We buy for a cooperative of about 2,000 doner shops and canteens, which renews its grills under a framework tender. Carving by hand is hard to staff and gives uneven portions, so we want a countertop machine that roasts the cone on an upright spit and slices it by itself.

1. It takes a full load of 120 kg of meat.
2. It heats electrically in five zones, one above another, each set on its own.
3. It cuts strips over the cone's full height, one every 12 s or faster, 3 to 8 mm thick. Cones may widen toward the top by 5 degrees.
4. No more than a tenth of a full cone may be left uncut.
5. The slices fall into a pan at the machine and are held there at 65 °C or more.
6. It stands on a counter space 900 mm wide and 1,100 mm deep, under a hood 1,450 mm above the counter. Its empty mass is at most 160 kg.
7. Sites have 400 V three-phase with neutral, fused at 16 A, and 230 V sockets. The connected load is 9,050 W.
8. The blade can't run with its guard off. An emergency stop cuts every drive, and nothing drops when the power fails. These functions meet performance level d of EN ISO 13849-1.
9. Counter staff take apart and wash every night whatever touches meat at the blade, with a screwdriver and one hex key at most.
10. It works 12 hours a day in fat and steam.
11. We expect to call off 300 machines a year. Bearings, belts, seals and switches must be trade sizes that our members' own fitters can buy anywhere.

The designer's answer:

### What 120 kg of meat asks for
At about 1.03 kg a litre, 120 kg is 117 litres. On 767 mm of spit that is a cylinder of 440 mm (π/4 × 4.4² × 7.67 dm). The blade must therefore start outside a radius of 220 mm and work in close to the bar. The spit carries 1,180 N. I allow 30 N of feed force at the blade.

### What moves, and what stands still

| Choice | Taken | Alternative | Why it loses |
|---|---|---|---|
| Feed | Column with arm slides, about 41 kg | Spit slides | 120 kg of meat moves with its drive, and the heater must follow |
| Lift | Toothed belt | 16 × 5 ball screw | 300 mm/s needs 3,600 rpm; 0.9 m of that screw may run at about 2,400 before it nears whirling |
| Slice control | Sprung ski under the blade | Camera | Its window would need wiping all day in fat and steam |
| Plate | Fixed 190 mm, loose 440 mm on top | One 440 mm plate | Once the column is 40 mm in, the head must stop 134 mm higher |

The loose plate carries the cone until it has set, and is then drawn out along its slot.

### Column and arm
The column travels 210 mm, which takes the blade's edge from 244 to 34 mm off the spit's axis. It hangs beside two 20 mm rails. Its own weight acts about 90 mm to one side (28 N m) and the arm's at most 268 mm to the other (24 N m), so the two partly cancel. Feed force at the top gives 30 N × 0.99 m = 30 N m, or about 180 N on each of four carriages.

- **Feed:** about 135 N is needed (82 N to accelerate at 2 m/s², 30 N of feed, friction). The drive is rated 400 N, which takes 0.35 N m at the 5 mm screw from a 1.9 N m motor.
- **Lift:** about 160 N is needed for 9 kg, acceleration, cutting and brush friction. The drive is rated 260 N: 260 × 0.0191 / 3 = 1.7 N m from a 4.5 N m motor. Its 4 N m brake holds 630 N at the belt against 88 N of arm.
- **Spit:** 30 N at 220 mm is 6.6 N m. The 50:1 worm reducer gives 17 N m.

### A blade that follows a taper
A 140 mm disc at 3,000 rpm runs at 22 m/s; 0.4 N m leaves 5.7 N at its edge. It leans 15 degrees, so that only its lower edge meets the meat. With 30 N at the edge, each spindle bearing takes 30 × 70 / 16 = 131 N, little for a 6001.

The ski's knee stands 4.5 mm ahead of the edge. Pushed back 18 degrees it gives a 2 mm slice, at 39 degrees 10 mm. An eccentric on the ski turns that angle into a gap that an inductive sensor reads. A ground lip 0.8 mm behind the blade peels the slice off and turns it down to the pan; 0.3 mm shims set that gap.

### Carrying the cone
The thrust bearing's housing stands on a folded 3 mm bridge that spans 380 mm. With about 1,300 N at mid-span, the bending moment is 123 N m and the stress at the bearing's hole about 14 MPa.

The spit's top runs in a pin on an arm from a 30 mm post. Standing free over 911 mm, the post would bend 1.3 mm under 30 N, nearly half of a thin slice. A strap to the cabinet leaves 240 mm free.

A quarter turn of a screwdriver drops two drive balls in the hub, and the spit then turns by hand.

### Heat and the pan
Five 1,600 W elements lie behind glass-ceramic, each with its own regulator. Two on one phase draw 13.9 A, which suits a 16 A fuse. The heater slides 150 mm toward a shrinking cone. Under the bath that holds the pan, a drawer of water with a 650 W element keeps the meat warm.

### Making 300 a year
Folded sheet and machined stock need no dedicated press tools or moulds.

| Pieces | Material | Process | What it asks |
|---|---|---|---|
| Beam, column spine | Stainless 304, 5 and 4 mm | Laser, brake, weld, mill | Rail seats milled after welding, which warps them |
| Covers, trays, arm, heater case | Stainless 304, mostly 1 to 2 mm | Laser, brake | Self-clinching nuts; thin sheet holds no thread |
| Screw pedestals, nut bracket | Aluminium 6061-T6 | Milled | One flat mounting face |
| Carriage plates, cheeks | Aluminium 6061-T6, 12 mm | Laser, drilled or bored | Threads cut in the plate itself |
| Spindle housing | Aluminium 6061-T6 | Turned | Both bearing seats in one chucking |
| Jackshaft, spindle, spit shaft, hub | Stainless 304 | Turned | Round forms, few flats |
| Blade | Stainless 420 | Laser, hardened, ground | Flat disc, one bevel |
| Ski's eccentric | Stainless 430 | Turned | Magnetic, for the sensor's full range |

Motors, rails, screws, belts, bearings, seals, elements and switchgear are bought.

### Cables
Heater, drives and water drawer each have a cord. Moving looms run in drag chains of 55 mm radius (7 mm cable) and 38 mm (5 mm cable). The stop circuit has cables of its own: two channels from guard sensor and stop button to a safety relay, which feeds two contactors in series.

### Building and washing
Weld and mill the frame, then fit the spit drive, feed, column, arm, cabinet, heater carriage, trays and heater, and last the spit and blade. For washing, guard and splash shield come off by thumb screws and the ski by a spring plunger. The blade has one slotted screw, the deflector two hex-socket screws. The cabinet door needs about 0.3 m free at the left, and the water drawer as much at the right. The 900 mm space leaves 122 mm in all: will the buyer keep the rest free?

### Check against the brief
The model has none of the changes below yet; all of them hold up its release.

1. 120 kg: the bridge holds it, at 14 MPa of the 210 at which 304 yields. The whole spit stands on an 8 mm ball, with about 100 N on each millimetre of its seat in soft 304. That is some 930 MPa by Hertz, and 304 dents from about 380: missed. Foot and hub need hardened seats.
2. Five zones: met, by five elements with five regulators.
3. Strip time: about 11 s of 12 with full column travel both ways (2 × 802/300 + 2 × 210/80 = 10.6 s, and 0.4 s to speed up and slow down); the spit turns while the arm rises. Whether the blade gets through meat at 300 mm/s is to be tested. Full height: missed over the small plate, where each stroke ends higher; will the buyer accept that? Thickness: 2 to 10 mm by geometry, to be tested on meat. Taper: the guard clears 9 degrees, but a 5-degree cone of 120 kg has a radius of 253 mm at its top, and the ski's knee starts at 239. Missed above about 105 kg. The head must sit at least 14 mm farther out (253 − 239).
4. Leftover: a core of 34 mm radius is 2.8 litres, and the slope over the small plate about 3 more (estimate), so 5%, or 7% with the head moved out (5.6 + 3 litres). To be tested.
5. Pan: missed over the last 32 mm of column travel, where slices land on the rear tray or the small plate and must be pushed forward. The head's move saves 14 mm. For the other 18 and a slice's own 8, the pan must open at least 26 mm farther back, with the rear tray cut to suit, and the small plate must shrink from 190 to 150 mm; whether a set cone stands on that is to be tested. 65 °C: to be tested.
6. Space: 778 mm of 900 wide and 1,290 of 1,450 high, met. Depth is 1,034 with the heater cord's bend, and under 1,100 with the heater tilted 8 degrees; at its full 10 degrees and fully back it is 1,113, missed. The tilt must stop at 8 degrees. Mass: about 145 kg of 160 (estimate), not yet shown; the pieces must be added up with the changes listed here.
7. Supply: 13.9 A of 16 A, met. Load: missed; 8,000 + 650 + 400 = 9,050 W leaves out the power supplies' losses. A smaller drive supply must be fitted, or the buyer asked for more.
8. Guard, stop and brake: provided; level d to be tested for guard and stop, missed for the brake. An untested single brake reaches level c at most: the motor must strain against it at every start, watched by the encoder, and level d must then still be proved. The blade's run-down after the guard is lifted has to be worked out; the guard may need a lock.
9. Washing: met for blade, guard, splash shield and ski, with a screwdriver. Missed for the deflector: a 2.5 mm key frees it, but its two screws are set in thread locker, and five loose shims come off with it. The screws must go in dry, and one spacer, matched to each machine's gap and fixed to its arm, must replace the shims. Whether dry screws stay tight for 12 hours beside the blade is to be tested.
10. Duty: to be tested, above all the seals.
11. Trade sizes: met, with bearings 6000, 6001, 6203 and 51103, HTD 5M belts, seals 16 × 30 × 7 and 25 × 40 × 7, and a 22 mm stop button. Volume: the processes suit it.

Weak spots, of which all but the third stay open:
- The column stops 27 mm from the cabinet, and 22 mm at its narrowest, at a screw head. A hand can be caught there. A pressure-sensitive edge on the cabinet must trip the stop circuit; its room and the column's stopping distance have to be worked out.
- Only the controller keeps the head off the plates. A sensor for the large plate must be added, and a limit that stops the lift without the controller.
- With the large plate on, the heater advances 91 mm, not 150. That is enough, as this plate is out once the column is 13 mm in.
- The spit's axis lies only 65 mm inside the line between the front and middle feet. Loaded, the machine could tip there: a sixth foot must stand under the front runner's right end.

design.py (build123d, millimetres) builds the pieces and their assembly, and ends with product, the parts list, where each made piece names the folder of its shop programs. Its other words: bodies: what moves as one, the first standing still; joins: how the copies of a body hold; joints: a tree, each at 0 in the pose drawn; stops: copies that meet at the end of a range; couples: gears, screws, belts and cables; followers: pushed along until they touch; springs: their two ends; cables: drawn only; order: each copy with the way it comes from, and how far; show: about six seconds of the product at work; bends: pressed aside as the other moves; carries: the load of its use; yearly: how many are made in a year; spec: the ratings, loads, sizes and flows of such a product; drives: what moves each axis; tools: tool points with their payload; unit: two parts of one bought reducer or screw. Part 1 of 7:

FILE: design.py
"""Doner cutting robot with five electric heaters: a column that slides toward the spit, an arm that runs down it, and a disc blade."""
import math
from functools import cache

from build123d import *

# x is to the right, y to the rear, z up; the origin lies on the counter under the spit.

# ---- Stock
# The cut edges that a hand meets, on column shell, heater back, wings, vent hood, splash shield, front rim, top arm and bridge, are broken 0.3 and brushed; drawn square
THIN, SKIN, SHEET, STOUT, HEAVY, PLATE = 1, 1.5, 2, 3, 5, 12
BEND_RADIUS = {1: 1, 1.5: 1.5, 2: 2, 2.5: 2.5, 3: 4, 4: 5, 5: 6.5}
CLEAR = {3: 3.4, 4: 4.5, 5: 5.5, 6: 6.6, 8: 8.4}
PITCH = {3: 0.5, 4: 0.7, 5: 0.8, 6: 1, 8: 1.25, 10: 1.5}
CAP_HEAD = {3: 5.5, 4: 7, 5: 8.5, 6: 10, 8: 13}  # ISO 4762
BUTTON_HEAD = {3: 5.7, 4: 7.6, 5: 9.5}  # ISO 7380
KEY_FLATS = {3: 2.5, 4: 3, 5: 4, 6: 5, 8: 6}
NUT = {3: (5.5, 2.4), 5: (8, 4.7), 6: (10, 3), 8: (13, 4), 10: (16, 8.4), 12: (18, 6)}  # flats, height; M6, M8 and M12 are thin
WELD_NUT = {5: (10, 4), 8: (14, 6.5)}  # DIN 929: flats, height
CLINCH = {3: (4.2, 6.3, 1.5), 4: (5.4, 7.9, 2), 5: (6.4, 8.7, 2), 6: (8.7, 11, 4)}  # self-clinching nuts: hole, body, height
STANDOFF_D = {3: 4.2, 4: 7.1}
CLIP_BAND, CLIP_WIDE = 1.2, 12
SEAL_FREE, SEAL_T = 1.8, 1.5  # the bath's sealing washers, free and drawn up
BEARING = {"6000": (10, 15.1, 26, 8), "6001": (12, 17.1, 28, 8), "6203": (17, 24.4, 40, 12)}  # bore, inner ring, outside, width
RAIL = {15: (15, 15, 4, 5.3), 20: (20, 17.5, 5, 8.5)}  # width, height, screw, counterbore depth
BLOCK = {15: (61.4, 34, 28, 26, 26, 5), 20: (77.5, 44, 30, 36, 32, 6)}  # length, width, height, hole pitch along and across, thread depth
RAIL_PITCH, RAIL_SEAT, SEAT_ROOM = 60, 0.8, 1  # the seats are milled after welding, and one wall of each is the rail's datum
NEMA = {23: (56.4, 47.14, 38.1, 5, 8, 21), 34: (86, 69.6, 73, 9, 14, 37)}  # square, hole pitch, pilot, flange, shaft, shaft length
BELT_PITCH, BELT_LAND, BELT_BACK, BELT_TOOTH = 5, 0.57, 1.2, (3, 2.2)  # HTD 5M; the groove for a tooth, wide and deep
BUFFER, DRIVER_SLOT = 20, 1.5
TIGHT = 0.02  # an N7 seat

# ---- Frame
FRONT, REAR = -303, 397
X_SEAT, BEAM_LOW, BEAM_TOP, BEAM_LIP_X, BEAM_LIP_TOP = -268, 40, 267, -186, 105
BEAM_X = X_SEAT - RAIL_SEAT
WEB_IN = BEAM_X + HEAVY
TUBE, TUBE_WALL, BAR_X, BAR_FRONT, BAR_LOW = 25, 2, 197, -20, 80
BAR_TOP = BAR_LOW + TUBE
BRIDGE_Y, BRIDGE_LOW, BRIDGE_TOP = (-46, 66), 62, 140
RUNNER_Y, RUNNER_TOP, RUNNER_FLANGE, RUNNER_END = (FRONT, -66), 100, 20, 186
OUTRIGGER_Y, OUTRIGGER_WIDE, LEFT_FOOT_X, FRONT_FOOT_X = (-250, 370), 50, -392, -207
RIGHT_FOOT_X, RIGHT_FOOT_Y, FOOT_PLATE = 170, (53, REAR - TUBE / 2), 10
POST, POST_X, POST_TOP = 30, -225, 1178
POST_Y = REAR - POST / 2
CAP_X, CAP_Y, CAP_EDGE = (POST_X - 30, POST_X + POST / 2), (340, REAR), 8  # the seat of the top arm
STRAP_X, STRAP_Z, STRAP_T = -275, 918, 4  # ties the post to the cabinet
STEP_X, STEP_LOW, STEP_OUT = (-282, -229), 229, -172

# ---- X axis
X_STROKE = 210  # leaves a finger 27 between column and cabinet
X_RAIL_LENGTH, X_RAIL_Y, X_RAIL_Z = 400, -98, (75, 225)
X_BLOCK_Y = (-257, -175)
SCREW_X, SCREW_Z, SCREW_FRONT, SCREW_THREAD, SCREW_LEAD = -231, 150, -245, 300, 5
SCREW_REAR = SCREW_FRONT + SCREW_THREAD
NUT_BRACKET_Y, NUT_BRACKET_HIGH, NUT_CIRCLE = (-222, -197), 50, 38
PEDESTAL_HIGH, PEDESTAL_OUT, PEDESTAL_PITCH = 64, 30, 44
RETAINER_Y, RETAINER_GAP, FIXED_LONG = SCREW_REAR + 2 * BEARING["6001"][3], 0.3, 20  # the retainer bears on the outer rings alone, clear of the pedestal
FIXED_Y = (RETAINER_Y - RETAINER_GAP - FIXED_LONG, RETAINER_Y - RETAINER_GAP)
X_MOTOR_Y = 129
X_SENSOR_Z, X_FLAG_Y, WEB_CLIP_Y, WEB_CLIP_BORE = 192, -196, (-90, 90, 280), 3

# ---- Column
COL_X, COL_Y, COL_LOW, COL_TOP, COL_CHAMFER = (-432, -298), (-301, -131), 48, 1180, 17
SLOT_Y, WALL_END = -202, -226
X_PLATE_X, X_PLATE_Z = (COL_X[1] - PLATE, COL_X[1]), (COL_LOW + SHEET, 255)
SPINE_X, SPINE_Y, SPINE_Z, SPINE_WALL = (-403, -363), (-273, -173), (234, 1172), 4
BELT_X, BELT_Y = -369, sum(SPINE_Y) / 2
Y_MOTOR_Z, MOTOR_TEETH, BIG_TEETH, LIFT_TEETH, REDUCTION_Y = 100, 20, 60, 24, -150
JACK_Z, IDLER_Z = Y_MOTOR_Z + 107.8, 1118  # a belt of 425
MOTOR_SLIDE, MOTOR_SLOT = (-2, 4), NEMA[34][2] + 0.5  # down to tighten the belt, up to fit it
MOTOR_TRAVEL = MOTOR_SLIDE[1] - MOTOR_SLIDE[0]
WAVE_WASHER, WAVE_ROOM = (22.5, 27.5, 0.3), 1.5  # bore, outside, thickness; the front bearing floats on it
Y_RAIL_LENGTH, Y_RAIL_Y, Y_BLOCK_Z = 936, (-255, -191), (1071, 1135)
Y_RAIL_Z = SPINE_Z[0] + Y_RAIL_LENGTH / 2
Y_SEAT = SPINE_X[1] - RAIL_SEAT
Y_PLATE_X, Y_PLATE_Y, Y_PLATE_Z = (Y_SEAT + BLOCK[15][2], Y_SEAT + BLOCK[15][2] + PLATE), (-277, -169), (1036, 1168)
CLAMP_Z, CLAMP_TEETH, CLAMP_WIDE, CLAMP_T = 1067, 12, 29, 8  # six teeth for each end of the belt
CLAMP_LONG, CLAMP_BEVEL = CLAMP_TEETH * BELT_PITCH, 5  # the bevels clear the pulleys' flanges
Y_STROKE, Y_BUFFER_Y = 805, -180  # down to the buffer, which can give 10 before anything else meets
Y_RESERVE = 3  # the working stroke ends so far short of the buffer, with the blade's edge 1.6 below the top of the small plate, out of the cone's foot
PLATE_GAP = 5  # the controller keeps the head so far from either plate
BRUSH_X, BRUSH_Z, BRUSH_FOOT = -297, (307, SPINE_Z[1] - 2), 23
CHEEK_SHOULDER, PULLEY_GUARD_TOP, FORK_HALF, FORK_TOP = 220, 265, 10, IDLER_Z + 44
SHIELD_LOW, SHIELD_PLAN = 280, [(-250, COL_Y[1]), (-235, -186), (-252, -204)]
TUNNEL_X, TUNNEL_Z, TUNNEL_END = (-400, -288), (52, 228), 122
TUNNEL_FAN, TUNNEL_FAN_T, JUNCTION_Z = (-350, -60), 15, 480  # the fan is slim, to pass under the chain shelf
POD_Y, POD_Z, POD_FACE_Z = -356, (636, 834), (650, 804)
COL_MID, SCREEN_Z, SCREEN = sum(COL_X) / 2, 728, (104, 130)
KEYPAD_X, KEYPAD_Z = -363, 843
STOP_X, STOP_Z = -394, 167

# ---- Drag chains and trunking
X_CHAIN, Y_CHAIN = (38, 49, 23, 55), (16, 23, 15, 38)  # width inside and outside, height, bend radius: 7.5 diameters of the thickest loom at least
CHAIN_PITCH, CHAIN_END, CHAIN_FLOOR, CHAIN_HOLE = 20, 16, 2.5, 10  # an end bracket's length and floor, and its holes from the last joint
X_CHAIN_X, X_CHAIN_Y, X_CHAIN_LINKS = -366, (103, 210), 15  # the last joints, on the column and on the frame
Y_CHAIN_Y, Y_CHAIN_Z, Y_CHAIN_LINKS = -146, (1122, 730), 27  # on the arm and on the column
CHAIN_POST = 14  # standoffs, through the tunnel's roof, hang the X chain's moving end: the chain has 12.5 of headroom
SHELF_Y, SHELF_FLANGE, SHELF_NOTCH = (92, 234), 28, 4  # the notch's room round the end of the lower X rail
TRUNKING, TRUNKING_Y, LOOM_Z = (12.5, 32), (-184, -127), 158  # takes the looms past the reduction belt
LOOM_X = X_PLATE_X[0] - TRUNKING[0] / 2

# ---- Arm and head
ARM_TOP, ARM_LOW, ARM_ROOT_LOW, ARM_FRONT, ARM_BACK, ARM_END = 1165, 1115, 1105, -338, -288, 122
ARM_ROOT, NECK_Y, YOKE_X, JOGGLE_X = Y_PLATE_X[1] + 6, (-200, -174), -124, (-164, -142)
ARM_FRONT_LINE = [(ARM_ROOT, NECK_Y[0]), (-288, NECK_Y[0]), (-288, -285), (JOGGLE_X[0], ARM_FRONT), (ARM_END, ARM_FRONT)]
ARM_BACK_LINE = [(ARM_END, ARM_BACK), (YOKE_X, ARM_BACK), (YOKE_X, -236), (-258, -210), (-258, NECK_Y[1]), (ARM_ROOT, NECK_Y[1])]
HEAD_Y, HEAD_Z, HEAD_TILT = -273, 1204, 15  # the head's own y runs along the spindle toward the meat
CRADLE_HALF, CRADLE_LOW, CRADLE_TOP, CRADLE_LONG = 50, -47, 10, 150
CRADLE_TAB, CRADLE_TAB_X, TAB_PLAY = 12, (-25, 25), 0.2  # tabs of the arm's back wall, which locate the cradle along the spindle
COVER_LONG, COVER_TOP, COVER_LOW, COVER_CHAMFER = 168, 48, -16, 22
BACK_T, BACK_HALF, GUARD_FACE, GUARD_BACK = 2.5, 73, 17.5, -17
GUARD_KNEE, GUARD_LIP = -8, (14.5, -35)  # the lip leans in to the blade, and clears a cone of 10 degrees
GUARD_PIN, GUARD_LIFT, GUARD_SLEEVE = (-9.5, -14), 6, (4.2, 6, 2)  # bore, outside, length
BLADE_D, BLADE_T, BLADE_Y, BLADE_BEVEL, BLADE_PINS = 140, 1.5, 10, 12, 30
BLADE_PIN_ANGLES = (45, 125, 235, 335)  # uneven, so that the blade goes on one way round only
SPINDLE_BODY, SPINDLE_LONG, SPINDLE_SEAT, SPACER = 76, 69, (-32, -8), 8
OUTER_SPACER, INNER_SPACER = (23, 27.9), (12.05, 16)  # bore and outside; they are ground to one length as a pair
SPINDLE_FLAT, SLOT_DEEP = (5.5, 5), 1.2  # from the axis, and long
HEAD_FAN_Y, HEAD_CABLE = -115, (-34, -55)
HEAD_FILTER, HEAD_FILTER_BASE = (44, 7), 2  # across and deep; it hangs under the cradle, where a hand reaches it
LOCK_AT, LOCK_PIN, LOCK_BODY, LOCK_TRAVEL = sum(SPINDLE_SEAT) / 2, 5, (14, 18), 12  # the spindle lock's place between the bearings; its body, across and long
ARCH_R, ARCH_Z, ARCH_HALF = 20, 1134, 50  # the deflector's arch: inside radius, centre, half its width
APRON_HALF, APRON_Z = 90, (1092, 1131)  # its apron, which hangs behind the splash shield's slot
SHIM_T, SHIMS = 0.3, 5  # the pack behind the deflector: none to ten shims set its lip's gap, 1.45 either way
APRON_Y = ARM_BACK + SHIMS * SHIM_T
SCRAPER_RAKE, SCRAPER_GAP, SCRAPER_CORNER = 40, 0.8, (22, 6)  # its lip, to the blade's rear face; the corners are cut back to stay behind the round edge
GUARD_TAB, GUARD_TAB_AT, GUARD_GAP = (16, 18), (-86, 1148), 3  # the tab that the guard's sensor reads: long and high, x and z
PIVOT_Y, PIVOT_Z, FEELER_X = -256, 1128, (-118, 112)
SKI_FACE, SKI_Z, SKI_LIP, SKI_LEAN = 24, (-17, -6), 8, 30  # from the pivot; the knee stands 5 ahead of the blade's edge, and the ski trails below it
FEELER_SWING, FEELER_CUT, FEELER_STOP = 90, 18, 20  # a slice of 2 at 18 degrees, of 10 at 39; on its stop the ski lies folded against the arm
FEELER_PIN_LONG, FEELER_BOSS = 10, 9
BEAD_D, BEAD_Z, BEAD_FLANK = 10.2, (1.3, 2.9), 0.6  # the spring's closed end coil snaps into the groove behind this bead
FEELER_ASIDE = YOKE_X + FEELER_PIN_LONG - FEELER_X[0] + 0.3  # so far aside the feeler passes its pins, and its ball still comes up inside the spring's bore
FEELER_BALL, BALL_STUD, BALL_CRANK = 13, (8, 5, 13), (12, 215)  # DIN 71803 B: shank, its length, shoulder to ball; radius and angle from the pivot
CAM_D, CAM_LONG, CAM_THROW, CAM_REST, SENSOR_GAP = 28, 16, 6, 110, 1  # the eccentric turns slices of up to 10 into a gap of 1 to 5 at its sensor
SENSOR_LONG, SENSOR_NUT = 45, (17, 4)
PLUNGER_X, PLUNGER_LONG, PLUNGER_TRAVEL, PISTON_END = ARM_END + HEAVY, 31, 9, -2
SPLASH_KNEE, SPLASH_LOW, SPLASH_REAR, SPLASH_X = 1075, 1016, -225, PLUNGER_X + 0.3

# ---- Spit
SPIT_TURN, SPIT_BAR, SPIT_TOP = -27, 15, 1110  # the foot is out of its socket with the tip still 14 under the top sleeve
REDUCER_HIGH, REDUCER_CENTRES, REDUCER_CIRCLE, REDUCER_FACE, SPIT_RATIO = 63, 30, 65, -62, 50  # size 30 worm reducer
REDUCER_TOP = BRIDGE_TOP - STOUT
REDUCER_Z, REDUCER_LOW = REDUCER_TOP - REDUCER_HIGH / 2, REDUCER_TOP - REDUCER_HIGH
SHAFT_LOW = REDUCER_LOW - 0.2  # the end washer seats on the shaft, clear of the reducer
THRUST_Z, RADIAL_Z, SEAL_Z = 144, 156, 173
HUB_D, HUB_SHOULDER, HUB_Z, HUB_PIN_Z, COVER_D, COVER_Z = 48, 53, (186, 319.5), 203, 60, (212, 333)
HUB_RING = (52, 208, 0.9)  # the turned line under the cover: diameter, height, width
RACE_WIDE, RACE_LOW, RACE_LIP, RACE_PLAY = 9.6, 316, 1.3, 0.3  # a groove in the hub's top, narrower than the drive balls: its lips keep them in
HUB_SCREW_Z, HUB_GROOVE, SOCKET_LEAD = 230, (5.2, 2.3), 2  # the cover lifts off by hand, and its screw runs in this groove
RELEASE_Z, RELEASE_D, RELEASE_WAY, BALL_OUT, DRIVE_BALL, CENTRE_BALL = RACE_LOW - 10.5, 12, 10, 15, 10, 8
RELEASE_BORE, RING_LEAD, RING_LEAD_ANGLE = RELEASE_D + 0.1, 2.5, 20  # the lead-in for the release shaft's O-ring, to ISO 3601-2
CENTRE_SEAT, CENTRE_BALL_Z = CENTRE_BALL - 0.03, HUB_Z[1] - 1.5  # the centre ball is pressed in past its equator
TOP_BUSH, TOP_BUSH_SEAT = (10.1, 12, 12), 11.94  # bore, outside, length
BALL_DROP, BALL_POCKET = 5, (13, DRIVE_BALL + 0.2, 5)
BALL_NOTCH = DRIVE_BALL + 1  # along the release shaft, which has end float
FOOT_Z, FOOT_SPIGOT, SMALL_PLATE_D, PLATE_D, PLATE_T = (RACE_LOW + 1, 334), (36, 2), 190, 440, 4
PLATE_Z = FOOT_Z[1] + HEAVY
TOP_ARM_Z, TOP_ARM_T, SLEEVE_TOP, TOP_PIN_D, TOP_PIN_LOW, TOP_SCREW_Z = POST_TOP + 8, 8, 1226, 16, SPIT_TOP + 18, 1211

# ---- Cabinet
CAB_X, CAB_Y, CAB_TOP, CAB_RETURN = (-420, -250), (106, REAR), 952, 18
DOOR_X, DOOR_Z, HINGE_Z, LOCK_Y, LOCK_Z = (-433, -421), (48, 950), (130, 880), 150, (310, 895)
HINGE_AT, DOOR_SWING = (DOOR_X[1], REAR + 5), 229
ROOF_LIP, DOOR_SEAL = 15, (10, 16)  # wide, and high when free
VENT_Y, VENT_Z, VENT_DEEP = 280, 312, 12
PANEL_POST = 14
PANEL_X, PANEL_Y, PANEL_Z = CAB_X[1] - SKIN - PANEL_POST, (126, 377), (290, 935)
BOARD, BOARD_AT, BOARD_HOLES, BOARD_UP = (140, 100), (200, 870), (130, 90), 8
PLUG_X = {"drivers": (52, 38, 24, 10), "mirror contacts": -2, "safety relay": -16, "door fan": -11, "X sensor": -21, "loom": -38, "tunnel fan": -54}  # along the board's lower edge
PLUG_ROW, PLUG_UP, INLET_AT, SENSE_AT, KEYS_AT = 6 - BOARD[1] / 2, 9, (-62, 20), (-62, 0), (62, -8)
DRIVER_Y, DRIVER_Z, SUPPLY_AT, SMALL_SUPPLY_AT, DIN_Z = (150, 210, 270, 340), 720, (255, 535), (326, 850), 410
LUG_T, LUG_LONG, LOCK_WASHER_T = 0.8, 19, 1.2
DIN_Y, DIN_LONG = {"rail": 264, "Breaker": 355, "Contactor": (312, 265), "Safety relay": 229, "Terminal row": 186}, 220

# ---- Trays
BATH_X, BATH_Y, BATH_TOP = (-183, 187), (-410, BRIDGE_Y[0]), 188
RIM_IN, RIM_OUT, RIM_Z, RIM_ENDS = (-160, BATH_X[1] - 2 * SKIN, BATH_Y[0] + 2 * SKIN), (-222, 250, -487), (192, 238), (-335, -85)  # left, right, front
PAN_X, PAN_Y, PAN_TOP = (-144, 181), (-389, -111), 200
PAN_REAR, PAN_STEP = -93, 185  # the pan reaches on under the rear tray's drain
TRAY_X, TRAY_Y, TRAY_TIPS, TRAY_DEEP, COLLAR_D = (-157, 172), (-107, 355), (-175, 206), 15, 65
TRAY_FALL, DRAIN_Y = 0.7, -100  # degrees, toward the pan
DRAWER_X, DRAWER_Y, DRAWER_Z = (-170, RUNNER_END), (RUNNER_Y[0] + 3, RUNNER_Y[1] - 3), (BEAM_LOW + SHEET, 92)
DRAWER_WALL_X, DRAWER_MID_Z, HANDLE_Y, HANDLE_PITCH, THERMOSTAT_Y = 105, 70, -143, 110, -265
ELEMENT_AT, BULB_LONG, OVERFLOW_Z = (-205, 58), 45, 82  # the water covers the element from 63, and runs off at the far end from 80
BAY_X, BAY_Y, BAY_RIM, BAY_SEAL_T = (120, 173), (-288, -81), 12, 1.2  # the opening of the wiring bay, and its gasket as drawn up
THERMOSTAT_BODY, REGULATOR_BODY = (44, 36, 30), (40, 46, 32)  # along the screws, across, deep
LIMITER_AT, LIMITER_BODY, LIMITER_BULB_X, CAPILLARY_AT = (143, -91), (44, 30, 26), (-15, 60), (-150, 66)  # the bulb lies on the element's rear leg, and is the first to fall dry
ELEMENT_D, ELEMENT_LEGS, BULB_D = 8.5, 40, 6

# ---- Heater
HEAT_HALF, HEAT_Y, HEAT_Z, WINDOW_HALF, WINDOW_Z = 190, (340, 470), (276, 1148), 116, (306, 1094)
ELEMENTS, ELEMENT_PITCH, ELEMENT_LOW, RUN_PITCH, RUN_HALF, COIL_D = 5, 160, 300, 25, 97, 13
PANE_T, GASKET_T, CARRIER_HALF, CARRIER_T = 4, 2, 122, 30
PANE_ROOM = (1, 2.5)  # in the element tray, at each side and above: the pane is cut to 1.5 in its length
LAGGING_FREE, LAGGING_T = 25, 22  # the blanket, free and in its room: it presses carriers and pane forward, and takes up their scatter
CASE_IN = HEAT_Y[0] + SKIN
PANE_Y = CASE_IN + GASKET_T
CARRIER_Y = PANE_Y + PANE_T
ELEMENT_TRAY_Y = CARRIER_Y + CARRIER_T + LAGGING_T + SKIN
WIRE_Y, CORD_X, CORD_Z = 428, 270, 440
BOX_PLAN = [(254, HEAT_Y[0]), (318, 372), (318, HEAT_Y[1])]
KNOB_LOW, KNOB_PITCH, KNOB_D, KNOB_TICKS = 467, 120, 56, (45, 90, 135)
WING_AT, WING_SPREAD, WING_LONG, WING_SWING, WING_ARC = (138, 330), 50, 138, 30, 28
WING_SLEEVE = (5.2, 8, 2.5)  # bore, outside, length
HANDLE_WIRE, HANDLE_BEND, HANDLE_HALF, HANDLE_OUT, HANDLE_IN = 6, 9, 27, 26, 14
HANDLE_Z = (HEAT_Z[0] + SHEET + HANDLE_WIRE / 2, 340)
HANGER_WIDE, HANGER_LOW, HANGER_Y = 36, 232, HEAT_Y[0] + 2
HEAT_STROKE, HEAT_TILT, TILT_Y, TILT_Z, TILT_CLAMP = 150, 10, 445, 257, 37
PIVOT_SLEEVE = (8.2, 12, 5.5)  # bore, outside, length
HEAT_BLOCK_Y, HEAT_RAIL_Z, HEAT_RAIL_LENGTH = 335, 204, 226
LEG_X, LUG_X, CROSS_Y, CROSS_LOW, ROLLER_Y, ROLLER_D = (211, 216), (-199, -194), 365, 245, 380, 19
HOOD_WIDE, HOOD_Z = 28, (109, 131)
ROD_X, ROD_Z, ROD_LEAD, ROD_SUPPORT_T, NUT_FORK_Y, NUT_FORK_T, SADDLE_T = 234, 150, 3, 6, (372, 415), 4, 4


# ---- Features

ADD, CUT, KEEP = Mode.ADD, Mode.SUBTRACT, Mode.INTERSECT
FACING = {"+z": (0, 0, 0), "-z": (180, 0, 0), "+x": (0, 90, 0), "-x": (0, -90, 0), "+y": (-90, 0, 0), "-y": (90, 0, 0)}
UP = (Align.CENTER, Align.CENTER, Align.MIN)
DOWN = (Align.CENTER, Align.CENTER, Align.MAX)


def spots(facing, xs, ys, zs):
    """A pattern of places whose z points out of the work."""
    xs, ys, zs = ([v] if isinstance(v, (int, float)) else v for v in (xs, ys, zs))
    return [Location((x, y, z), FACING[facing]) for x in xs for y in ys for z in zs]


def spot(facing, x, y, z):
    return Location((x, y, z), FACING[facing])


def pair(middle, pitch):
    return (middle - pitch / 2, middle + pitch / 2)


def row(middle, pitch, count):
    return [middle + pitch * (k - (count - 1) / 2) for k in range(count)]


def square(place, pitch, height=0, across=None):
    """Four places round the axis of another."""
    return [place * Pos(x, y, height) for x in pair(0, pitch) for y in pair(0, across or pitch)]


def polar(radius, angle, centre=(0, 0)):
    return (centre[0] + radius * math.cos(math.radians(angle)), centre[1] + radius * math.sin(math.radians(angle)))


def rect(u, v, r=0):
    return [(u[0], v[0], r), (u[1], v[0], r), (u[1], v[1], r), (u[0], v[1], r)]


def path(points, closed):
    """Lines through points (u, v) or (u, v, radius), with an arc in each corner that has a radius."""
    at, marks = [Vector(*p[:2]) for p in points], []
    for k, p in enumerate(at):
        r = points[k][2] if len(points[k]) > 2 and (closed or 0 < k < len(at) - 1) else 0
        if r:
            a, b = (at[k - 1] - p).normalized(), (at[(k + 1) % len(at)] - p).normalized()
            half = math.radians(a.get_angle(b)) / 2
            marks.append((p + a * r / math.tan(half), p + (a + b).normalized() * (r / math.sin(half) - r), p + b * r / math.tan(half)))
        else:
            marks.append((p, None, p))
    edges = [Edge.make_three_point_arc(*m) for m in marks if m[1] is not None]
    return edges + [Edge.make_line(m[2], n[0]) for m, n in zip(marks, marks[1:] + marks[:closed]) if (m[2] - n[0]).length > 1e-6]


def shifted(points, by):
    """The same line, moved to its left."""
    at = [Vector(*p[:2]) for p in points]
    left = [Vector(0, 0, 1).cross((b - a).normalized()) for a, b in zip(at, at[1:])]
    return [tuple(p + (m + n) * by / (1 + m.dot(n)))[:2] for p, m, n in zip(at, left[:1] + left, left + left[-1:])]


def bent(points, t, r=None):
    """The two faces of a folded section: the line with its bend radii, and the line one thickness to its left."""
    r, at = r or BEND_RADIUS[t], [Vector(*p) for p in points]
    lefts = [True, *((b - a).cross(c - b).Z > 0 for a, b, c in zip(at, at[1:], at[2:])), True]
    return [(*p, r + t * left) for p, left in zip(points, lefts)], [(*p, r + t * (not left)) for p, left in zip(shifted(points, t), lefts)]


def pad(across, span, edges, mode):
    """Sketches the edges across "x" (y, z), "y" (x, z), "z" (x, y) or on a plane, and extrudes them over the span."""
    plane, way = {"x": (Plane.YZ, 1), "y": (Plane.XZ, -1), "z": (Plane.XY, 1)}[across] if isinstance(across, str) else (across, 1)
    with BuildSketch(plane.offset(way * span[0])) as sketch:
        make_face(edges)
    extrude(sketch.sketch, amount=way * (span[1] - span[0]), dir=plane.z_dir, mode=mode)


def plate(across, span, outline, mode=ADD):
    pad(across, span, path(outline, True), mode)


def folded(across, span, points, t, r=None):
    """Sheet folded along the points, its thickness to their left; r: the radius, if it is rolled."""
    one, other = bent(points, t, r)
    pad(across, span, path(one, False) + path(other, False) + [Edge.make_line(one[k][:2], other[k][:2]) for k in (0, -1)], ADD)


def block(x, y, z, mode=ADD):
    plate("z", z, rect(x, y), mode)


def setback(t):
    return BEND_RADIUS[t] + t


def inset(span, by):
    return (span[0] + by, span[1] - by)


def flange(plane, a, b, angle, t, outline):
    """An edge flange on the edge a to b of a sheet that lies left of it, from the plane to t above. A positive angle folds up.
    outline: its length past the bend, or its corners as (along the edge from a, past the bend)."""
    start, end = plane.from_local_coords((*a, 0)), plane.from_local_coords((*b, 0))
    along, r, way = (end - start).normalized(), BEND_RADIUS[t], math.copysign(1, angle)
    out, long = along.cross(plane.z_dir), (end - start).length
    hinge = Axis(start + plane.z_dir * (r + t if way > 0 else -r), along * -way)
    with BuildSketch(Plane(start, along, out)) as edge:
        Rectangle(long, t, align=(Align.MIN, Align.MIN if Plane(start, along, out).y_dir.dot(plane.z_dir) > 0 else Align.MAX))
    revolve(edge.sketch, hinge, abs(angle))
    beyond = Plane(hinge.position + (start - hinge.position).rotate(Axis((0, 0, 0), hinge.direction), abs(angle)), along, -plane.z_dir.rotate(Axis((0, 0, 0), hinge.direction), abs(angle)))
    plate(beyond, (0, -t), outline if isinstance(outline, list) else rect((0, long), (0, outline)))


def pan(x, y, z, t):
    """A folded box from its floor at z[0] to its rim at z[1]; the long walls close the corners."""
    s, way = setback(t), 1 if z[1] > z[0] else -1
    folded("y", inset(y, s), [(x[0], z[1]), (x[0], z[0]), (x[1], z[0]), (x[1], z[1])][::way], t)
    folded("x", inset(x, s), [(y[0], z[1]), (y[0], z[0]), (y[1], z[0]), (y[1], z[1])][::way], t)
    for wall in ((y[0], y[0] + t), (y[1] - t, y[1])):
        block(inset(x, t / 2), wall, (z[0] + way * (s + t), z[1]))


def holes(places, d, depth=12):
    with Locations(*places):
        Cylinder(d / 2, depth, align=DOWN, mode=CUT)


def drilled(places, d, depth):
    """Blind holes that end in the drill's point."""
    holes(places, d, depth)
    with Locations(*[p * Pos(0, 0, -depth) for p in places]):
        Cone(0, d / 2, d / 2 / math.tan(math.radians(59)), align=DOWN, mode=CUT)


def tapped(places, size, depth):
    """Blind threads, drilled three pitches deeper."""
    drilled(places, round(size - PITCH[size], 1), depth + 3 * PITCH[size])
    holes(places, size, depth)


def counterbored(places, size, depth=16):
    """The places are where the heads bear."""
    holes(places, CLEAR[size], depth)
    holes([p * Pos(0, 0, size + 2) for p in places], CAP_HEAD[size] + 1.5 if size > 4 else CAP_HEAD[size] + 1, size + 2)


def countersunk(places, size, depth=12):
    holes(places, CLEAR[size], depth)
    with Locations(*places):
        Cone(size / 2, 1.12 * size, 0.62 * size, align=DOWN, mode=CUT)


def nut_holes(places, size, depth):
    """Holes for self-clinching nuts."""
    holes(places, CLINCH[size][0], depth)


def slots(places, long, wide, depth=6):
    with BuildSketch(*[Plane(p) for p in places]) as sketch:
        SlotOverall(long, wide)
    extrude(sketch.sketch, amount=-depth, mode=CUT)


def arc_slot(plane, centre, radius, angles, wide, depth):
    with BuildSketch(plane) as sketch:
        SlotArc(Edge.make_three_point_arc(*(polar(radius, a, centre) for a in (angles[0], sum(angles) / 2, angles[1]))), wide)
    extrude(sketch.sketch, amount=depth, dir=plane.z_dir, mode=CUT)


def stepped(start, *steps, edge=0.5):
    """The outline (diameter, z) of steps (diameter, up to z), with a chamfer on each outer corner."""
    line, sizes = [], [0, *(d for d, _ in steps), 0]
    for k, (d, z) in enumerate(steps):
        low, high = (min(edge, (d - other) / 4) for other in (sizes[k], sizes[k + 2]))
        line += [(d - 2 * low, start), (d, start + low)] if low > 0.26 else [(d, start)]
        line += [(d, z - high), (d - 2 * high, z)] if high > 0.26 else [(d, z)]
        start = z
    return line


def bored(start, *steps, edge=0.5, mouths=(True, True)):
    """The outline of a bore in steps, with a lead-in at its open ends."""
    line = []
    for d, z in steps:
        line, start = line + [(d, start), (d, z)], z
    (d0, z0), (d1, z1) = line[0], line[-1]
    first = [(d0 + 2 * edge, z0), (d0, z0 + edge)] if mouths[0] else line[:1]
    last = [(d1, z1 - edge), (d1 + 2 * edge, z1)] if mouths[1] else line[-1:]
    return first + line[1:-1] + last


def turned(line, mode=ADD):
    """Revolves an outline (diameter, z) about z."""
    corners = list(dict.fromkeys([(0, line[0][1]), *((d / 2, z) for d, z in line), (0, line[-1][1])]))
    with BuildSketch(Plane.XZ) as sketch:
        make_face(path(corners, True))
    revolve(sketch.sketch, Axis.Z, mode=mode)


def groove(d, z, wide, outer):
    """A groove from diameter d out to the diameter outer."""
    with BuildSketch(Plane.XY.offset(z)) as sketch:
        Circle(outer / 2)
        Circle(d / 2, mode=CUT)
    extrude(sketch.sketch, amount=wide, mode=CUT)


def disc(d, z, mode=ADD, places=(Location(),)):
    with Locations(*[p * Pos(0, 0, z[0]) for p in places]):
        Cylinder(d / 2, z[1] - z[0], align=UP, mode=mode)


def prism(flats, z, sides=6, mode=ADD):
    plate("z", z, [polar(flats / 2 / math.cos(math.pi / sides), 360 / sides * k) for k in range(sides)], mode)


def tube(across, span, u, v, wall):
    plate(across, span, rect(u, v, 2 * wall))
    plate(across, span, rect(inset(u, wall), inset(v, wall), wall), CUT)


def pitch_radius(teeth):
    return teeth * BELT_PITCH / (2 * math.pi)


def rail_row(middle, length):
    return row(middle, RAIL_PITCH, int((length - 12) // RAIL_PITCH) + 1)


def rail_screws(rails, size, length):
    return [p * Pos(x, 0, RAIL[size][1] - RAIL[size][3]) for p in rails for x in rail_row(0, length)]


def rail_seats(rails, size, length):
    """The middle of each seat's floor, and its length and width: it runs out past the rail's ends, and its datum wall touches the rail."""
    return [p * Pos(0, -SEAT_ROOM / 2, 0) for p in rails], length + 26, RAIL[size][0] + SEAT_ROOM


def mill_seats(places, long, wide):
    for place in places:
        plate(Plane(place), (0, RAIL_SEAT), rect(pair(0, long), pair(0, wide), 7), CUT)


def block_screws(blocks, size, grip):
    return [s for p in blocks for s in square(p, BLOCK[size][3], BLOCK[size][2] + grip, BLOCK[size][4])]


def below(places, by):
    return [p * Pos(0, 0, -by) for p in places]


def behind(places, by):
    """Where the nuts stand for screws with that grip."""
    return [p * Rot(180, 0, 0) for p in below(places, by)]


# ---- Places

HEAD = Location((0, HEAD_Y, HEAD_Z), (HEAD_TILT, 0, 0))
SPINDLE = spot("+y", 0, 0, 0)  # in the head
SPIT = Rot(0, 0, SPIT_TURN)
SCREW_AXIS = lambda y, facing="+y": spot(facing, SCREW_X, y, SCREW_Z)
JACK_AXIS = lambda y, facing="+y": spot(facing, BELT_X, y, JACK_Z)
ROD_AXIS = lambda y, facing="+y": spot(facing, ROD_X, y, ROD_Z)

LEFT_FEET = spots("+z", LEFT_FOOT_X, OUTRIGGER_Y, 0) + [spot("+z", FRONT_FOOT_X, OUTRIGGER_Y[0], 0)]
RIGHT_FEET = spots("+z", RIGHT_FOOT_X, RIGHT_FOOT_Y, 0)
FOOT_PLATES = [p * Pos(0, 0, z - FOOT_PLATE) for p, z in zip(RIGHT_FEET, (BRIDGE_LOW, BAR_LOW))]
FOOT_NUTS = [p * Pos(0, 0, BEAM_LOW - PLATE - NUT[10][1]) for p in LEFT_FEET] + below(FOOT_PLATES, NUT[10][1])
FRONT_SCREWS = spots("-y", (-256, -203), FRONT - SHEET, (75, 190))
DRIVE_COVER_SCREWS = spots("+x", BEAM_LIP_X + SKIN, (-250, -120, 120, 330), 94)
STEP_SCREWS = spots("+z", -246, (-150, 92), BEAM_TOP + SKIN)
EARTH_STUD = spot("-y", RIGHT_FOOT_X - 2, REAR - TUBE, BAR_LOW + TUBE / 2)
STRAP_SCREWS = spots("+y", STRAP_X, REAR + STRAP_T, pair(STRAP_Z, 22))
BEAM_WAY = spot("-x", BEAM_X, TUNNEL_END + X_STROKE + 30, 112)  # behind the tunnel's stroke
BAR_SCREW = spot("-y", BAR_X + TUBE / 2, BAR_FRONT - ROD_SUPPORT_T, BAR_LOW + TUBE / 2)

X_RAILS = [Location(Plane((X_SEAT, X_RAIL_Y, z), (0, 1, 0), (-1, 0, 0))) for z in X_RAIL_Z]
X_SEATS = rail_seats(X_RAILS, 20, X_RAIL_LENGTH)
X_BLOCKS = [p * Pos(y - X_RAIL_Y, 0, 0) for p in X_RAILS for y in X_BLOCK_Y]
X_RAIL_SCREWS = rail_screws(X_RAILS, 20, X_RAIL_LENGTH)
X_BLOCK_SCREWS = block_screws(X_BLOCKS, 20, 6.5)
X_BUFFERS = spots("-x", BEAM_X, (NUT_BRACKET_Y[0] - BUFFER / 2, NUT_BRACKET_Y[1] + X_STROKE + BUFFER / 2), SCREW_Z)
X_SENSOR = Location(Plane((BEAM_X, X_FLAG_Y - 19, X_SENSOR_Z), (0, 1, 0), (-1, 0, 0)))
X_FLAG = spot("+x", X_PLATE_X[1], X_FLAG_Y, X_SENSOR_Z)  # a screw's head, 1.2 before the sensor when the column is home
WEB_CLIPS = [Location(Plane((BEAM_X, y, X_SENSOR_Z - 9.5), (0, 0, -1), (-1, 0, 0))) for y in WEB_CLIP_Y]
PEDESTAL_SCREWS = spots("-x", BEAM_X, (SCREW_FRONT - PLATE / 2, sum(FIXED_Y) / 2), pair(SCREW_Z, PEDESTAL_PITCH)) + spots("-x", BEAM_X, X_MOTOR_Y - PLATE / 2, pair(SCREW_Z, 30))
RETAINER_SCREWS = square(SCREW_AXIS(RETAINER_Y + SHEET), 28)
NUT_ANGLES = (45, 90, 135, 225, 270, 315)
NUT_SCREWS = [SCREW_AXIS(NUT_BRACKET_Y[1] + 10) * Pos(*polar(NUT_CIRCLE / 2, a)) for a in NUT_ANGLES]
BRACKET_SCREWS = spots("-x", X_PLATE_X[0] + 6.5, sum(NUT_BRACKET_Y) / 2, pair(SCREW_Z, 30))
X_MOTOR = SCREW_AXIS(X_MOTOR_Y, "-y")
motor_screws = lambda motor, size: square(motor * Rot(180, 0, 0), NEMA[size][1], NEMA[size][3])
X_MOTOR_SCREWS = motor_screws(X_MOTOR, 23)

CHEEK_Y = ((SPINE_Y[0] - PLATE, SPINE_Y[0]), (SPINE_Y[1], SPINE_Y[1] + PLATE))
CHEEK_SCREWS = spots("+x", X_PLATE_X[1] - 6.5, [sum(y) / 2 for y in CHEEK_Y], pair(SCREW_Z, 76))
SPINE_SCREWS = spots("-y", sum(SPINE_X) / 2, CHEEK_Y[0][0], row(305, 33, 3)) + spots("+y", sum(SPINE_X) / 2, CHEEK_Y[1][1] - 6.5, row(305, 33, 3))  # the rear heads are sunk, for the drag chain
Y_MOTOR = spot("+y", BELT_X, SPINE_Y[1], Y_MOTOR_Z)
Y_MOTOR_SCREWS = motor_screws(Y_MOTOR, 34)
Y_MOTOR_WASHERS = behind(Y_MOTOR_SCREWS, NEMA[34][3] + PLATE)
MOTOR_SLOTS = [Location(Plane((p.position.X, SPINE_Y[1], p.position.Z + sum(MOTOR_SLIDE) / 2), (0, 0, 1), (0, -1, 0))) for p in (Y_MOTOR, *Y_MOTOR_SCREWS)]
ENCODER = JACK_AXIS(CHEEK_Y[0][0], "-y")
ENCODER_SCREWS = [ENCODER * Pos(x, 0, 3) for x in pair(0, 46)]
MOTOR_PULLEY = spot("+y", BELT_X, REDUCTION_Y, Y_MOTOR_Z)

BIG_PULLEY = JACK_AXIS(REDUCTION_Y, "-y")
LIFT_PULLEY = JACK_AXIS(BELT_Y, "-y")
IDLER = spot("+y", BELT_X, BELT_Y, IDLER_Z)
TENSION_SCREW = spot("+z", BELT_X, BELT_Y, COL_TOP)
IDLER_GUARD_SCREWS = spots("+x", BELT_X + FORK_HALF + SKIN, pair(BELT_Y, 15), FORK_TOP - 7)
PULLEY_GUARD_SCREWS = [spot("+y", x, CHEEK_Y[1][1] + SKIN, z) for x, z in ((-409, 245), (-398, 256))]
SPINE_CLIP = Location(Plane((SPINE_X[0], -207, 760), (0, -1, 0), (-1, 0, 0)))
Y_RAILS = [Location(Plane((Y_SEAT, y, Y_RAIL_Z), (0, 0, 1), (1, 0, 0))) for y in Y_RAIL_Y]
Y_SEATS = rail_seats(Y_RAILS, 15, Y_RAIL_LENGTH)
Y_BLOCKS = [p * Pos(z - Y_RAIL_Z, 0, 0) for p in Y_RAILS for z in Y_BLOCK_Z]
Y_RAIL_SCREWS = rail_screws(Y_RAILS, 15, Y_RAIL_LENGTH)
Y_BLOCK_SCREWS = block_screws(Y_BLOCKS, 15, 7.5)
Y_SENSORS = [Location(Plane((SPINE_X[1] - 13, SPINE_Y[0], z), (1, 0, 0), (0, -1, 0))) for z in (Y_PLATE_Z[1] - Y_STROKE, 1150)]
SENSOR_SCREWS = [p * Pos(x, 0, 16) for p in [X_SENSOR, *Y_SENSORS] for x in (-14, -2)]
JUNCTION = Location(Plane((SPINE_X[0], -240, JUNCTION_Z), (0, -1, 0), (-1, 0, 0)))
JUNCTION_SCREWS = [JUNCTION * Pos(0, y, 4) for y in pair(0, 70)]
Y_BUFFER = spot("+z", sum(X_PLATE_X) / 2, Y_BUFFER_Y, ARM_ROOT_LOW - Y_STROKE - BUFFER)
BELT_FRONT = BELT_X + pitch_radius(LIFT_TEETH)
CLAMP_X = (round(BELT_FRONT - BELT_LAND, 1), round(BELT_FRONT + BELT_BACK, 1))
CLAMP_SCREWS = spots("+x", Y_PLATE_X[1] - 4, pair(BELT_Y, 21), row(CLAMP_Z, 4 * BELT_PITCH, 3))
CLAMP_RELIEFS = [spot("+x", CLAMP_X[0], p.position.Y, p.position.Z) for p in CLAMP_SCREWS]
CLAMP_GROOVES = spots("+x", CLAMP_X[0], BELT_Y, row(CLAMP_Z, BELT_PITCH, CLAMP_TEETH))
ARM_SCREWS = spots("+x", ARM_ROOT, Y_RAIL_Y, (1045, 1093))

X_CHAIN_TOP = TUNNEL_Z[1] - CHAIN_POST
SHELF_TOP = X_CHAIN_TOP - X_CHAIN[2] - 2 * X_CHAIN[3]
X_CHAIN_ENDS = [spot("-z", X_CHAIN_X, X_CHAIN_Y[0], X_CHAIN_TOP) * Rot(0, 0, 180), Pos(X_CHAIN_X, X_CHAIN_Y[1], SHELF_TOP)]  # moving and fixed; y runs away from the chain
Y_CHAIN_ENDS = [Location(Plane((x, Y_CHAIN_Y, z), (0, 1, 0), (1, 0, 0))) for x, z in zip((ARM_ROOT, SPINE_X[0] + SPINE_WALL), Y_CHAIN_Z)]
chain_screws = lambda end, chain: [end * Pos(x, CHAIN_HOLE, CHAIN_FLOOR) for x in pair(0, chain[0] - 8)]
X_CHAIN_SCREWS = [chain_screws(end, X_CHAIN) for end in X_CHAIN_ENDS]
CHAIN_POSTS = below(X_CHAIN_SCREWS[0], CHAIN_FLOOR + CHAIN_POST)
Y_CHAIN_SCREWS = [chain_screws(end, Y_CHAIN) for end in Y_CHAIN_ENDS]
SHELF_SCREWS = spots("-x", BEAM_X - SHEET, (150, 215), SHELF_TOP + 15)
TUNNEL_CLIP = spot("-z", LOOM_X + 16, 60, TUNNEL_Z[1] - SKIN)

FLOOR_SCREWS = spots("-z", (-320,), [sum(y) / 2 for y in CHEEK_Y], COL_LOW) + spots("-z", -390, sum(CHEEK_Y[1]) / 2, COL_LOW)
SHELL_FOOT_SCREWS = spots("-y", (-386, -314), COL_Y[0], 59)
SHELL_SIDE_SCREWS = spots("-x", COL_X[0], COL_Y[1] - 14, row(590, 255, 5))
STRIP_SCREWS = spots("+x", COL_X[1], WALL_END - 6, row(706, 408, 3)[:2] + [1090])
BACK_SCREWS = spots("+y", (-410, -360), COL_Y[1], COL_TOP - 4) + spots("+y", sum(X_PLATE_X) / 2, COL_Y[1], (125, 175))
SHIELD_SCREWS = spots("+y", -266, COL_Y[1] + SKIN, row(730, 410, 3))
BRUSH_STUDS = spots("-y", BRUSH_X + 15, COL_Y[1] - SHEET, row(sum(BRUSH_Z) / 2, 400, 3))
CAP_SCREWS = [spot("+z", x, y, COL_TOP + SHEET) for x, y in ((-413, -280), (-420, -172), (-395, -143), (-326, -283), (-313, -143))]
CAP_BOLTS = spots("+z", -315, (-258, -213), COL_TOP + SHEET)
TUNNEL_LID_SCREWS = spots("-x", TUNNEL_X[0] - THIN, (-112, 88), inset(TUNNEL_Z, 14))
TUNNEL_FAN_AT = spot("+z", *TUNNEL_FAN, TUNNEL_Z[0] + SKIN)
TUNNEL_FAN_SCREWS = square(TUNNEL_FAN_AT * Rot(180, 0, 0), 71.5, SKIN)
POD_SCREWS = spots("+z", pair(COL_MID, 84), COL_Y[0] - 12, POD_Z[1]) + spots("-z", pair(COL_MID, 84), COL_Y[0] - 12, POD_Z[0])
SHELL_WAY = spot("-y", COL_MID, COL_Y[0], SCREEN_Z - 50)
SCREEN_AT = spot("-y", COL_MID, POD_Y, SCREEN_Z)
KEYPAD_AT = spot("-y", KEYPAD_X, COL_Y[0], KEYPAD_Z)
STOP_AT = spot("-y", STOP_X, COL_Y[0], STOP_Z)

COVER_SCREWS = [s for way, x, y in (("-x", -1, -44), ("+x", 1, -24)) for s in spots(way, x * (CRADLE_HALF + SKIN + 0.1), (-128, y), -4)]  # in the head, like the next seven
COVER_KNOB = spot("-y", 0, -COVER_LONG, -4)
GUARD_KNOBS = [spot(way, x * (BACK_HALF + SKIN + 0.1), GUARD_PIN[0], 54) for way, x in (("-x", -1), ("+x", 1))]
GUARD_SCREWS = [spot(way, x * (BACK_HALF + GUARD_SLEEVE[2]), *GUARD_PIN) for way, x in (("-x", -1), ("+x", 1))]
HOUSING_SCREWS = square(SPINDLE, 42, BACK_T)
HEAD_FAN_AT = spot("+z", 0, HEAD_FAN_Y, CRADLE_LOW + SHEET)
HEAD_FILTER_AT = HEAD_FAN_AT * Rot(180, 0, 0) * Pos(0, 0, SHEET)
HEAD_FAN_SCREWS = square(HEAD_FILTER_AT, 32, HEAD_FILTER_BASE)
HEAD_AIR_WAYS, HEAD_AIR_SLOT = [Pos(0, y, 0) for y in row(0, 7, 4)], (24, 4)
BLADE_MOTOR = Pos(0, 0, -SPINDLE_LONG)  # on the spindle's axis, like the next three
BLADE_MOTOR_SCREWS = motor_screws(BLADE_MOTOR, 23)
BLADE_PIN_SPOTS = [Pos(*polar(BLADE_PINS / 2, a), BLADE_Y) for a in BLADE_PIN_ANGLES]
FLANGE_SCREW = spot("-y", 0, -15.5, BLADE_Y - 3.5)
FEELER = Location((0, PIVOT_Y, PIVOT_Z), (-SKI_LEAN, 0, 0))
SPINDLE_LOCK = spot("-x", -SPINDLE_BODY / 2, LOCK_AT, 0)  # in the head
DEFLECTOR = Location(Plane((0, APRON_Y + SKIN + ARCH_R, ARCH_Z), (-1, 0, 0), (0, *polar(1, HEAD_TILT + SCRAPER_RAKE))))  # on the arch's axis, with the lip along -y
SCRAPER_LONG = (BLADE_Y - SCRAPER_GAP - (HEAD.inverse() * DEFLECTOR * Pos(0, 0, ARCH_R)).position.Y) / math.sin(math.radians(SCRAPER_RAKE))
DEFLECTOR_SCREWS = spots("+y", pair(0, 2 * ARCH_HALF - 16), APRON_Y + SKIN, APRON_Z[1] - 6)
SHIM_SPOTS = [Pos(0, ARM_BACK + SHIM_T * k, 0) for k in range(SHIMS)]
GUARD_SENSOR = spot("+y", GUARD_TAB_AT[0], ARM_BACK, GUARD_TAB_AT[1])
SPRING_STUD = spot("+x", FEELER_X[0] + SKIN, *polar(*BALL_CRANK, (PIVOT_Y, PIVOT_Z)))
SPRING_BALL = (SPRING_STUD * Pos(0, 0, BALL_STUD[2])).position
FEELER_PINS = spots("+x", YOKE_X, PIVOT_Y, (PIVOT_Z, PIVOT_Z + FEELER_STOP)) + [spot("-z", SPRING_BALL.X, SPRING_BALL.Y, ARM_TOP - SHEET)]
CAM = Location((FEELER_X[1] - SKIN, *polar(CAM_THROW, CAM_REST, (PIVOT_Y, PIVOT_Z)))) * Rot(CAM_REST - 90, 0, 0) * Rot(0, -90, 0)
FEELER_SENSOR = spot("+y", FEELER_X[1] - SKIN - CAM_LONG / 2, ARM_BACK, PIVOT_Z + CAM_THROW)
SENSOR_OUT = round(CAM.position.Y - CAM_D / 2 - SENSOR_GAP - ARM_BACK, 1)
PLUNGER = spot("+x", PLUNGER_X, PIVOT_Y, PIVOT_Z)
SPLASH_SCREWS = spots("-z", (-110, 106), -308, ARM_LOW - SKIN)
ARM_WAY = spot("+y", BRUSH_X - 10, NECK_Y[1], ARM_TOP - 12)
CRADLE_WAY = spot("+z", *HEAD_CABLE, CRADLE_LOW + SHEET)  # in the head

SPIT_SCREWS = [Pos(*polar(REDUCER_CIRCLE / 2, a), BRIDGE_TOP + 8) for a in (45, 135, 225, 315)]
SPIT_MOTOR = spot("+x", REDUCER_FACE, REDUCER_CENTRES, REDUCER_Z)
SPIT_MOTOR_SCREWS = motor_screws(SPIT_MOTOR, 23)
HUB_SCREW = spot("-x", -COVER_D / 2, 0, HUB_SCREW_Z)  # on the spit, like the groove and the balls
HUB_KEYWAY = Location(Plane((-HUB_D / 2, 0, (HUB_SCREW_Z + HUB_Z[1]) / 2), (0, 0, 1), (-1, 0, 0))), HUB_Z[1] - HUB_SCREW_Z + 12, *HUB_GROOVE
DRIVE_BALLS = spots("+z", 0, pair(0, 2 * BALL_OUT), RELEASE_Z + (RELEASE_D + DRIVE_BALL) / 2)
RELEASE_MOUTH = spot("+y", 0, HUB_D / 2, RELEASE_Z)
BALL_WAYS = spots("+z", 0, pair(0, 2 * BALL_OUT), HUB_Z[1] - RACE_LIP)
CENTRE_DEEP = HUB_Z[1] - CENTRE_BALL_Z + CENTRE_BALL / 2 / math.sin(math.radians(59)) - CENTRE_SEAT / 2 / math.tan(math.radians(59))  # the ball seats in the drill's point
TOP_SCREWS = spots("+z", inset(CAP_X, CAP_EDGE), inset(CAP_Y, CAP_EDGE), TOP_ARM_Z + TOP_ARM_T)
TOP_DOWELS = spots("+z", sum(CAP_X) / 2, inset(CAP_Y, CAP_EDGE), TOP_ARM_Z + TOP_ARM_T)
TOP_SCREW = spot("+x", TOP_PIN_D / 2 - 0.05, 0, TOP_SCREW_Z)

CAB_SCREWS = spots("+z", CAB_X[1] + 10, (130, 235, 340), BEAM_TOP + SKIN) + spots("+z", (-360, -300), OUTRIGGER_Y[1], BEAM_LOW + SHEET)
PANEL_SCREWS = spots("+x", CAB_X[1], (177, 330), (362, 630, 922))
BOND_SCREW = spot("-y", -352, CAB_Y[0], 538)
SOCKET_BRACKET_SCREWS = spots("-y", -322, CAB_Y[0], (350, 381))
SOCKET_AT = Location(Plane((-340, CAB_Y[0] + 24, 365), (0, 0, 1), (-1, 0, 0)))
SOCKET_SCREWS = [SOCKET_AT * Pos(x, 0, 1) for x in pair(0, 63.5)]
on_panel = lambda y, z: Location(Plane((PANEL_X, y, z), (0, -1, 0), (-1, 0, 0)))
BOARD_POSTS = square(on_panel(*BOARD_AT), BOARD_HOLES[0], 0, BOARD_HOLES[1])
BOARD_SCREWS = below(BOARD_POSTS, -BOARD_UP - 1.6)
DRIVERS = [on_panel(y, DRIVER_Z) for y in DRIVER_Y]
DRIVER_SCREWS = [p * Pos(0, y, 3) for p in DRIVERS for y in pair(0, 112)]
SUPPLY_HOLES = {215: (150, 50), 99: (55, 40)}
SUPPLY_SCREWS = [s for at, size in ((SUPPLY_AT, 215), (SMALL_SUPPLY_AT, 99)) for s in square(on_panel(*at) * Rot(180, 0, 0), SUPPLY_HOLES[size][0], SHEET, SUPPLY_HOLES[size][1])]
DIN_SCREWS = [on_panel(y, DIN_Z) * Pos(0, 0, 1) for y in pair(DIN_Y["rail"], DIN_LONG - 24)]
CAB_GLAND = spot("+y", -300, REAR, 300)
VENT_AT = Location(Plane((DOOR_X[0], VENT_Y, VENT_Z), (0, -1, 0), (-1, 0, 0)))
VENT_SCREWS = square(VENT_AT, 142, THIN, 160)
DOOR_FAN_SCREWS = square(VENT_AT, 105)
LOCKS = [Location(Plane((DOOR_X[0], LOCK_Y, z), (0, -1, 0), (-1, 0, 0))) for z in LOCK_Z]
MAIN_SWITCH = spot("-x", DOOR_X[0], LOCK_Y + 20, 385)
EARTH_POINTS = [BOND_SCREW * spot("-z", 0, 0, -SKIN) * Rot(0, 0, 90), spot("+x", DOOR_X[0] + SKIN, 240, 560) * Rot(0, 0, 90), spot("+z", 132, -165, DRAWER_Z[0] + SKIN) * Rot(0, 0, 90),
                spot("+x", HEAT_HALF, 400, 1110)]  # cabinet, door, drawer and heater
CLIPS = [spot("-y", -370, REAR - SKIN, 480), spot("+x", DOOR_X[0] + SKIN, 325, 545), spot("-y", -330, REAR - SKIN, 270), spot("-y", -282, REAR - SKIN, 215)]  # either side of the door's hinge, for the column's looms, and for the beam's cables
CLIP_BORES, SPINE_CLIP_BORE = (13, 13, 16, 16), 11
HINGES = spots("+z", *HINGE_AT, HINGE_Z)

BATH_SCREWS = [spot("+z", x, y, RUNNER_TOP + SKIN) for x, y in ((-171, RUNNER_Y[0] + 12), (-171, RUNNER_Y[1] - 12), (165, RUNNER_Y[1] - 12))]
DRAWER_FACE = RUNNER_END + SKIN
DRAWER_SCREWS = spots("+x", DRAWER_FACE, DRAWER_Y[0] + 8, (57, 78))
HANDLE_SCREWS = spots("-x", RUNNER_END - SKIN, pair(HANDLE_Y, HANDLE_PITCH), DRAWER_MID_Z)
THERMOSTAT = spot("+x", DRAWER_FACE, THERMOSTAT_Y, DRAWER_MID_Z)
THERMOSTAT_SCREWS = spots("+x", DRAWER_FACE, pair(THERMOSTAT_Y, 28), DRAWER_MID_Z)
BATH_ELEMENT = Location(Plane((DRAWER_WALL_X - SEAL_T, *ELEMENT_AT), (0, 1, 0), (1, 0, 0)))
BATH_NUTS = [BATH_ELEMENT * Pos(x, 0, SEAL_T + SKIN) for x in pair(0, ELEMENT_LEGS)]
BULB = spot("+x", DRAWER_WALL_X + SKIN + SEAL_T, THERMOSTAT_Y, ELEMENT_AT[1])
CAPILLARY = spot("+x", BULB.position.X, *CAPILLARY_AT)
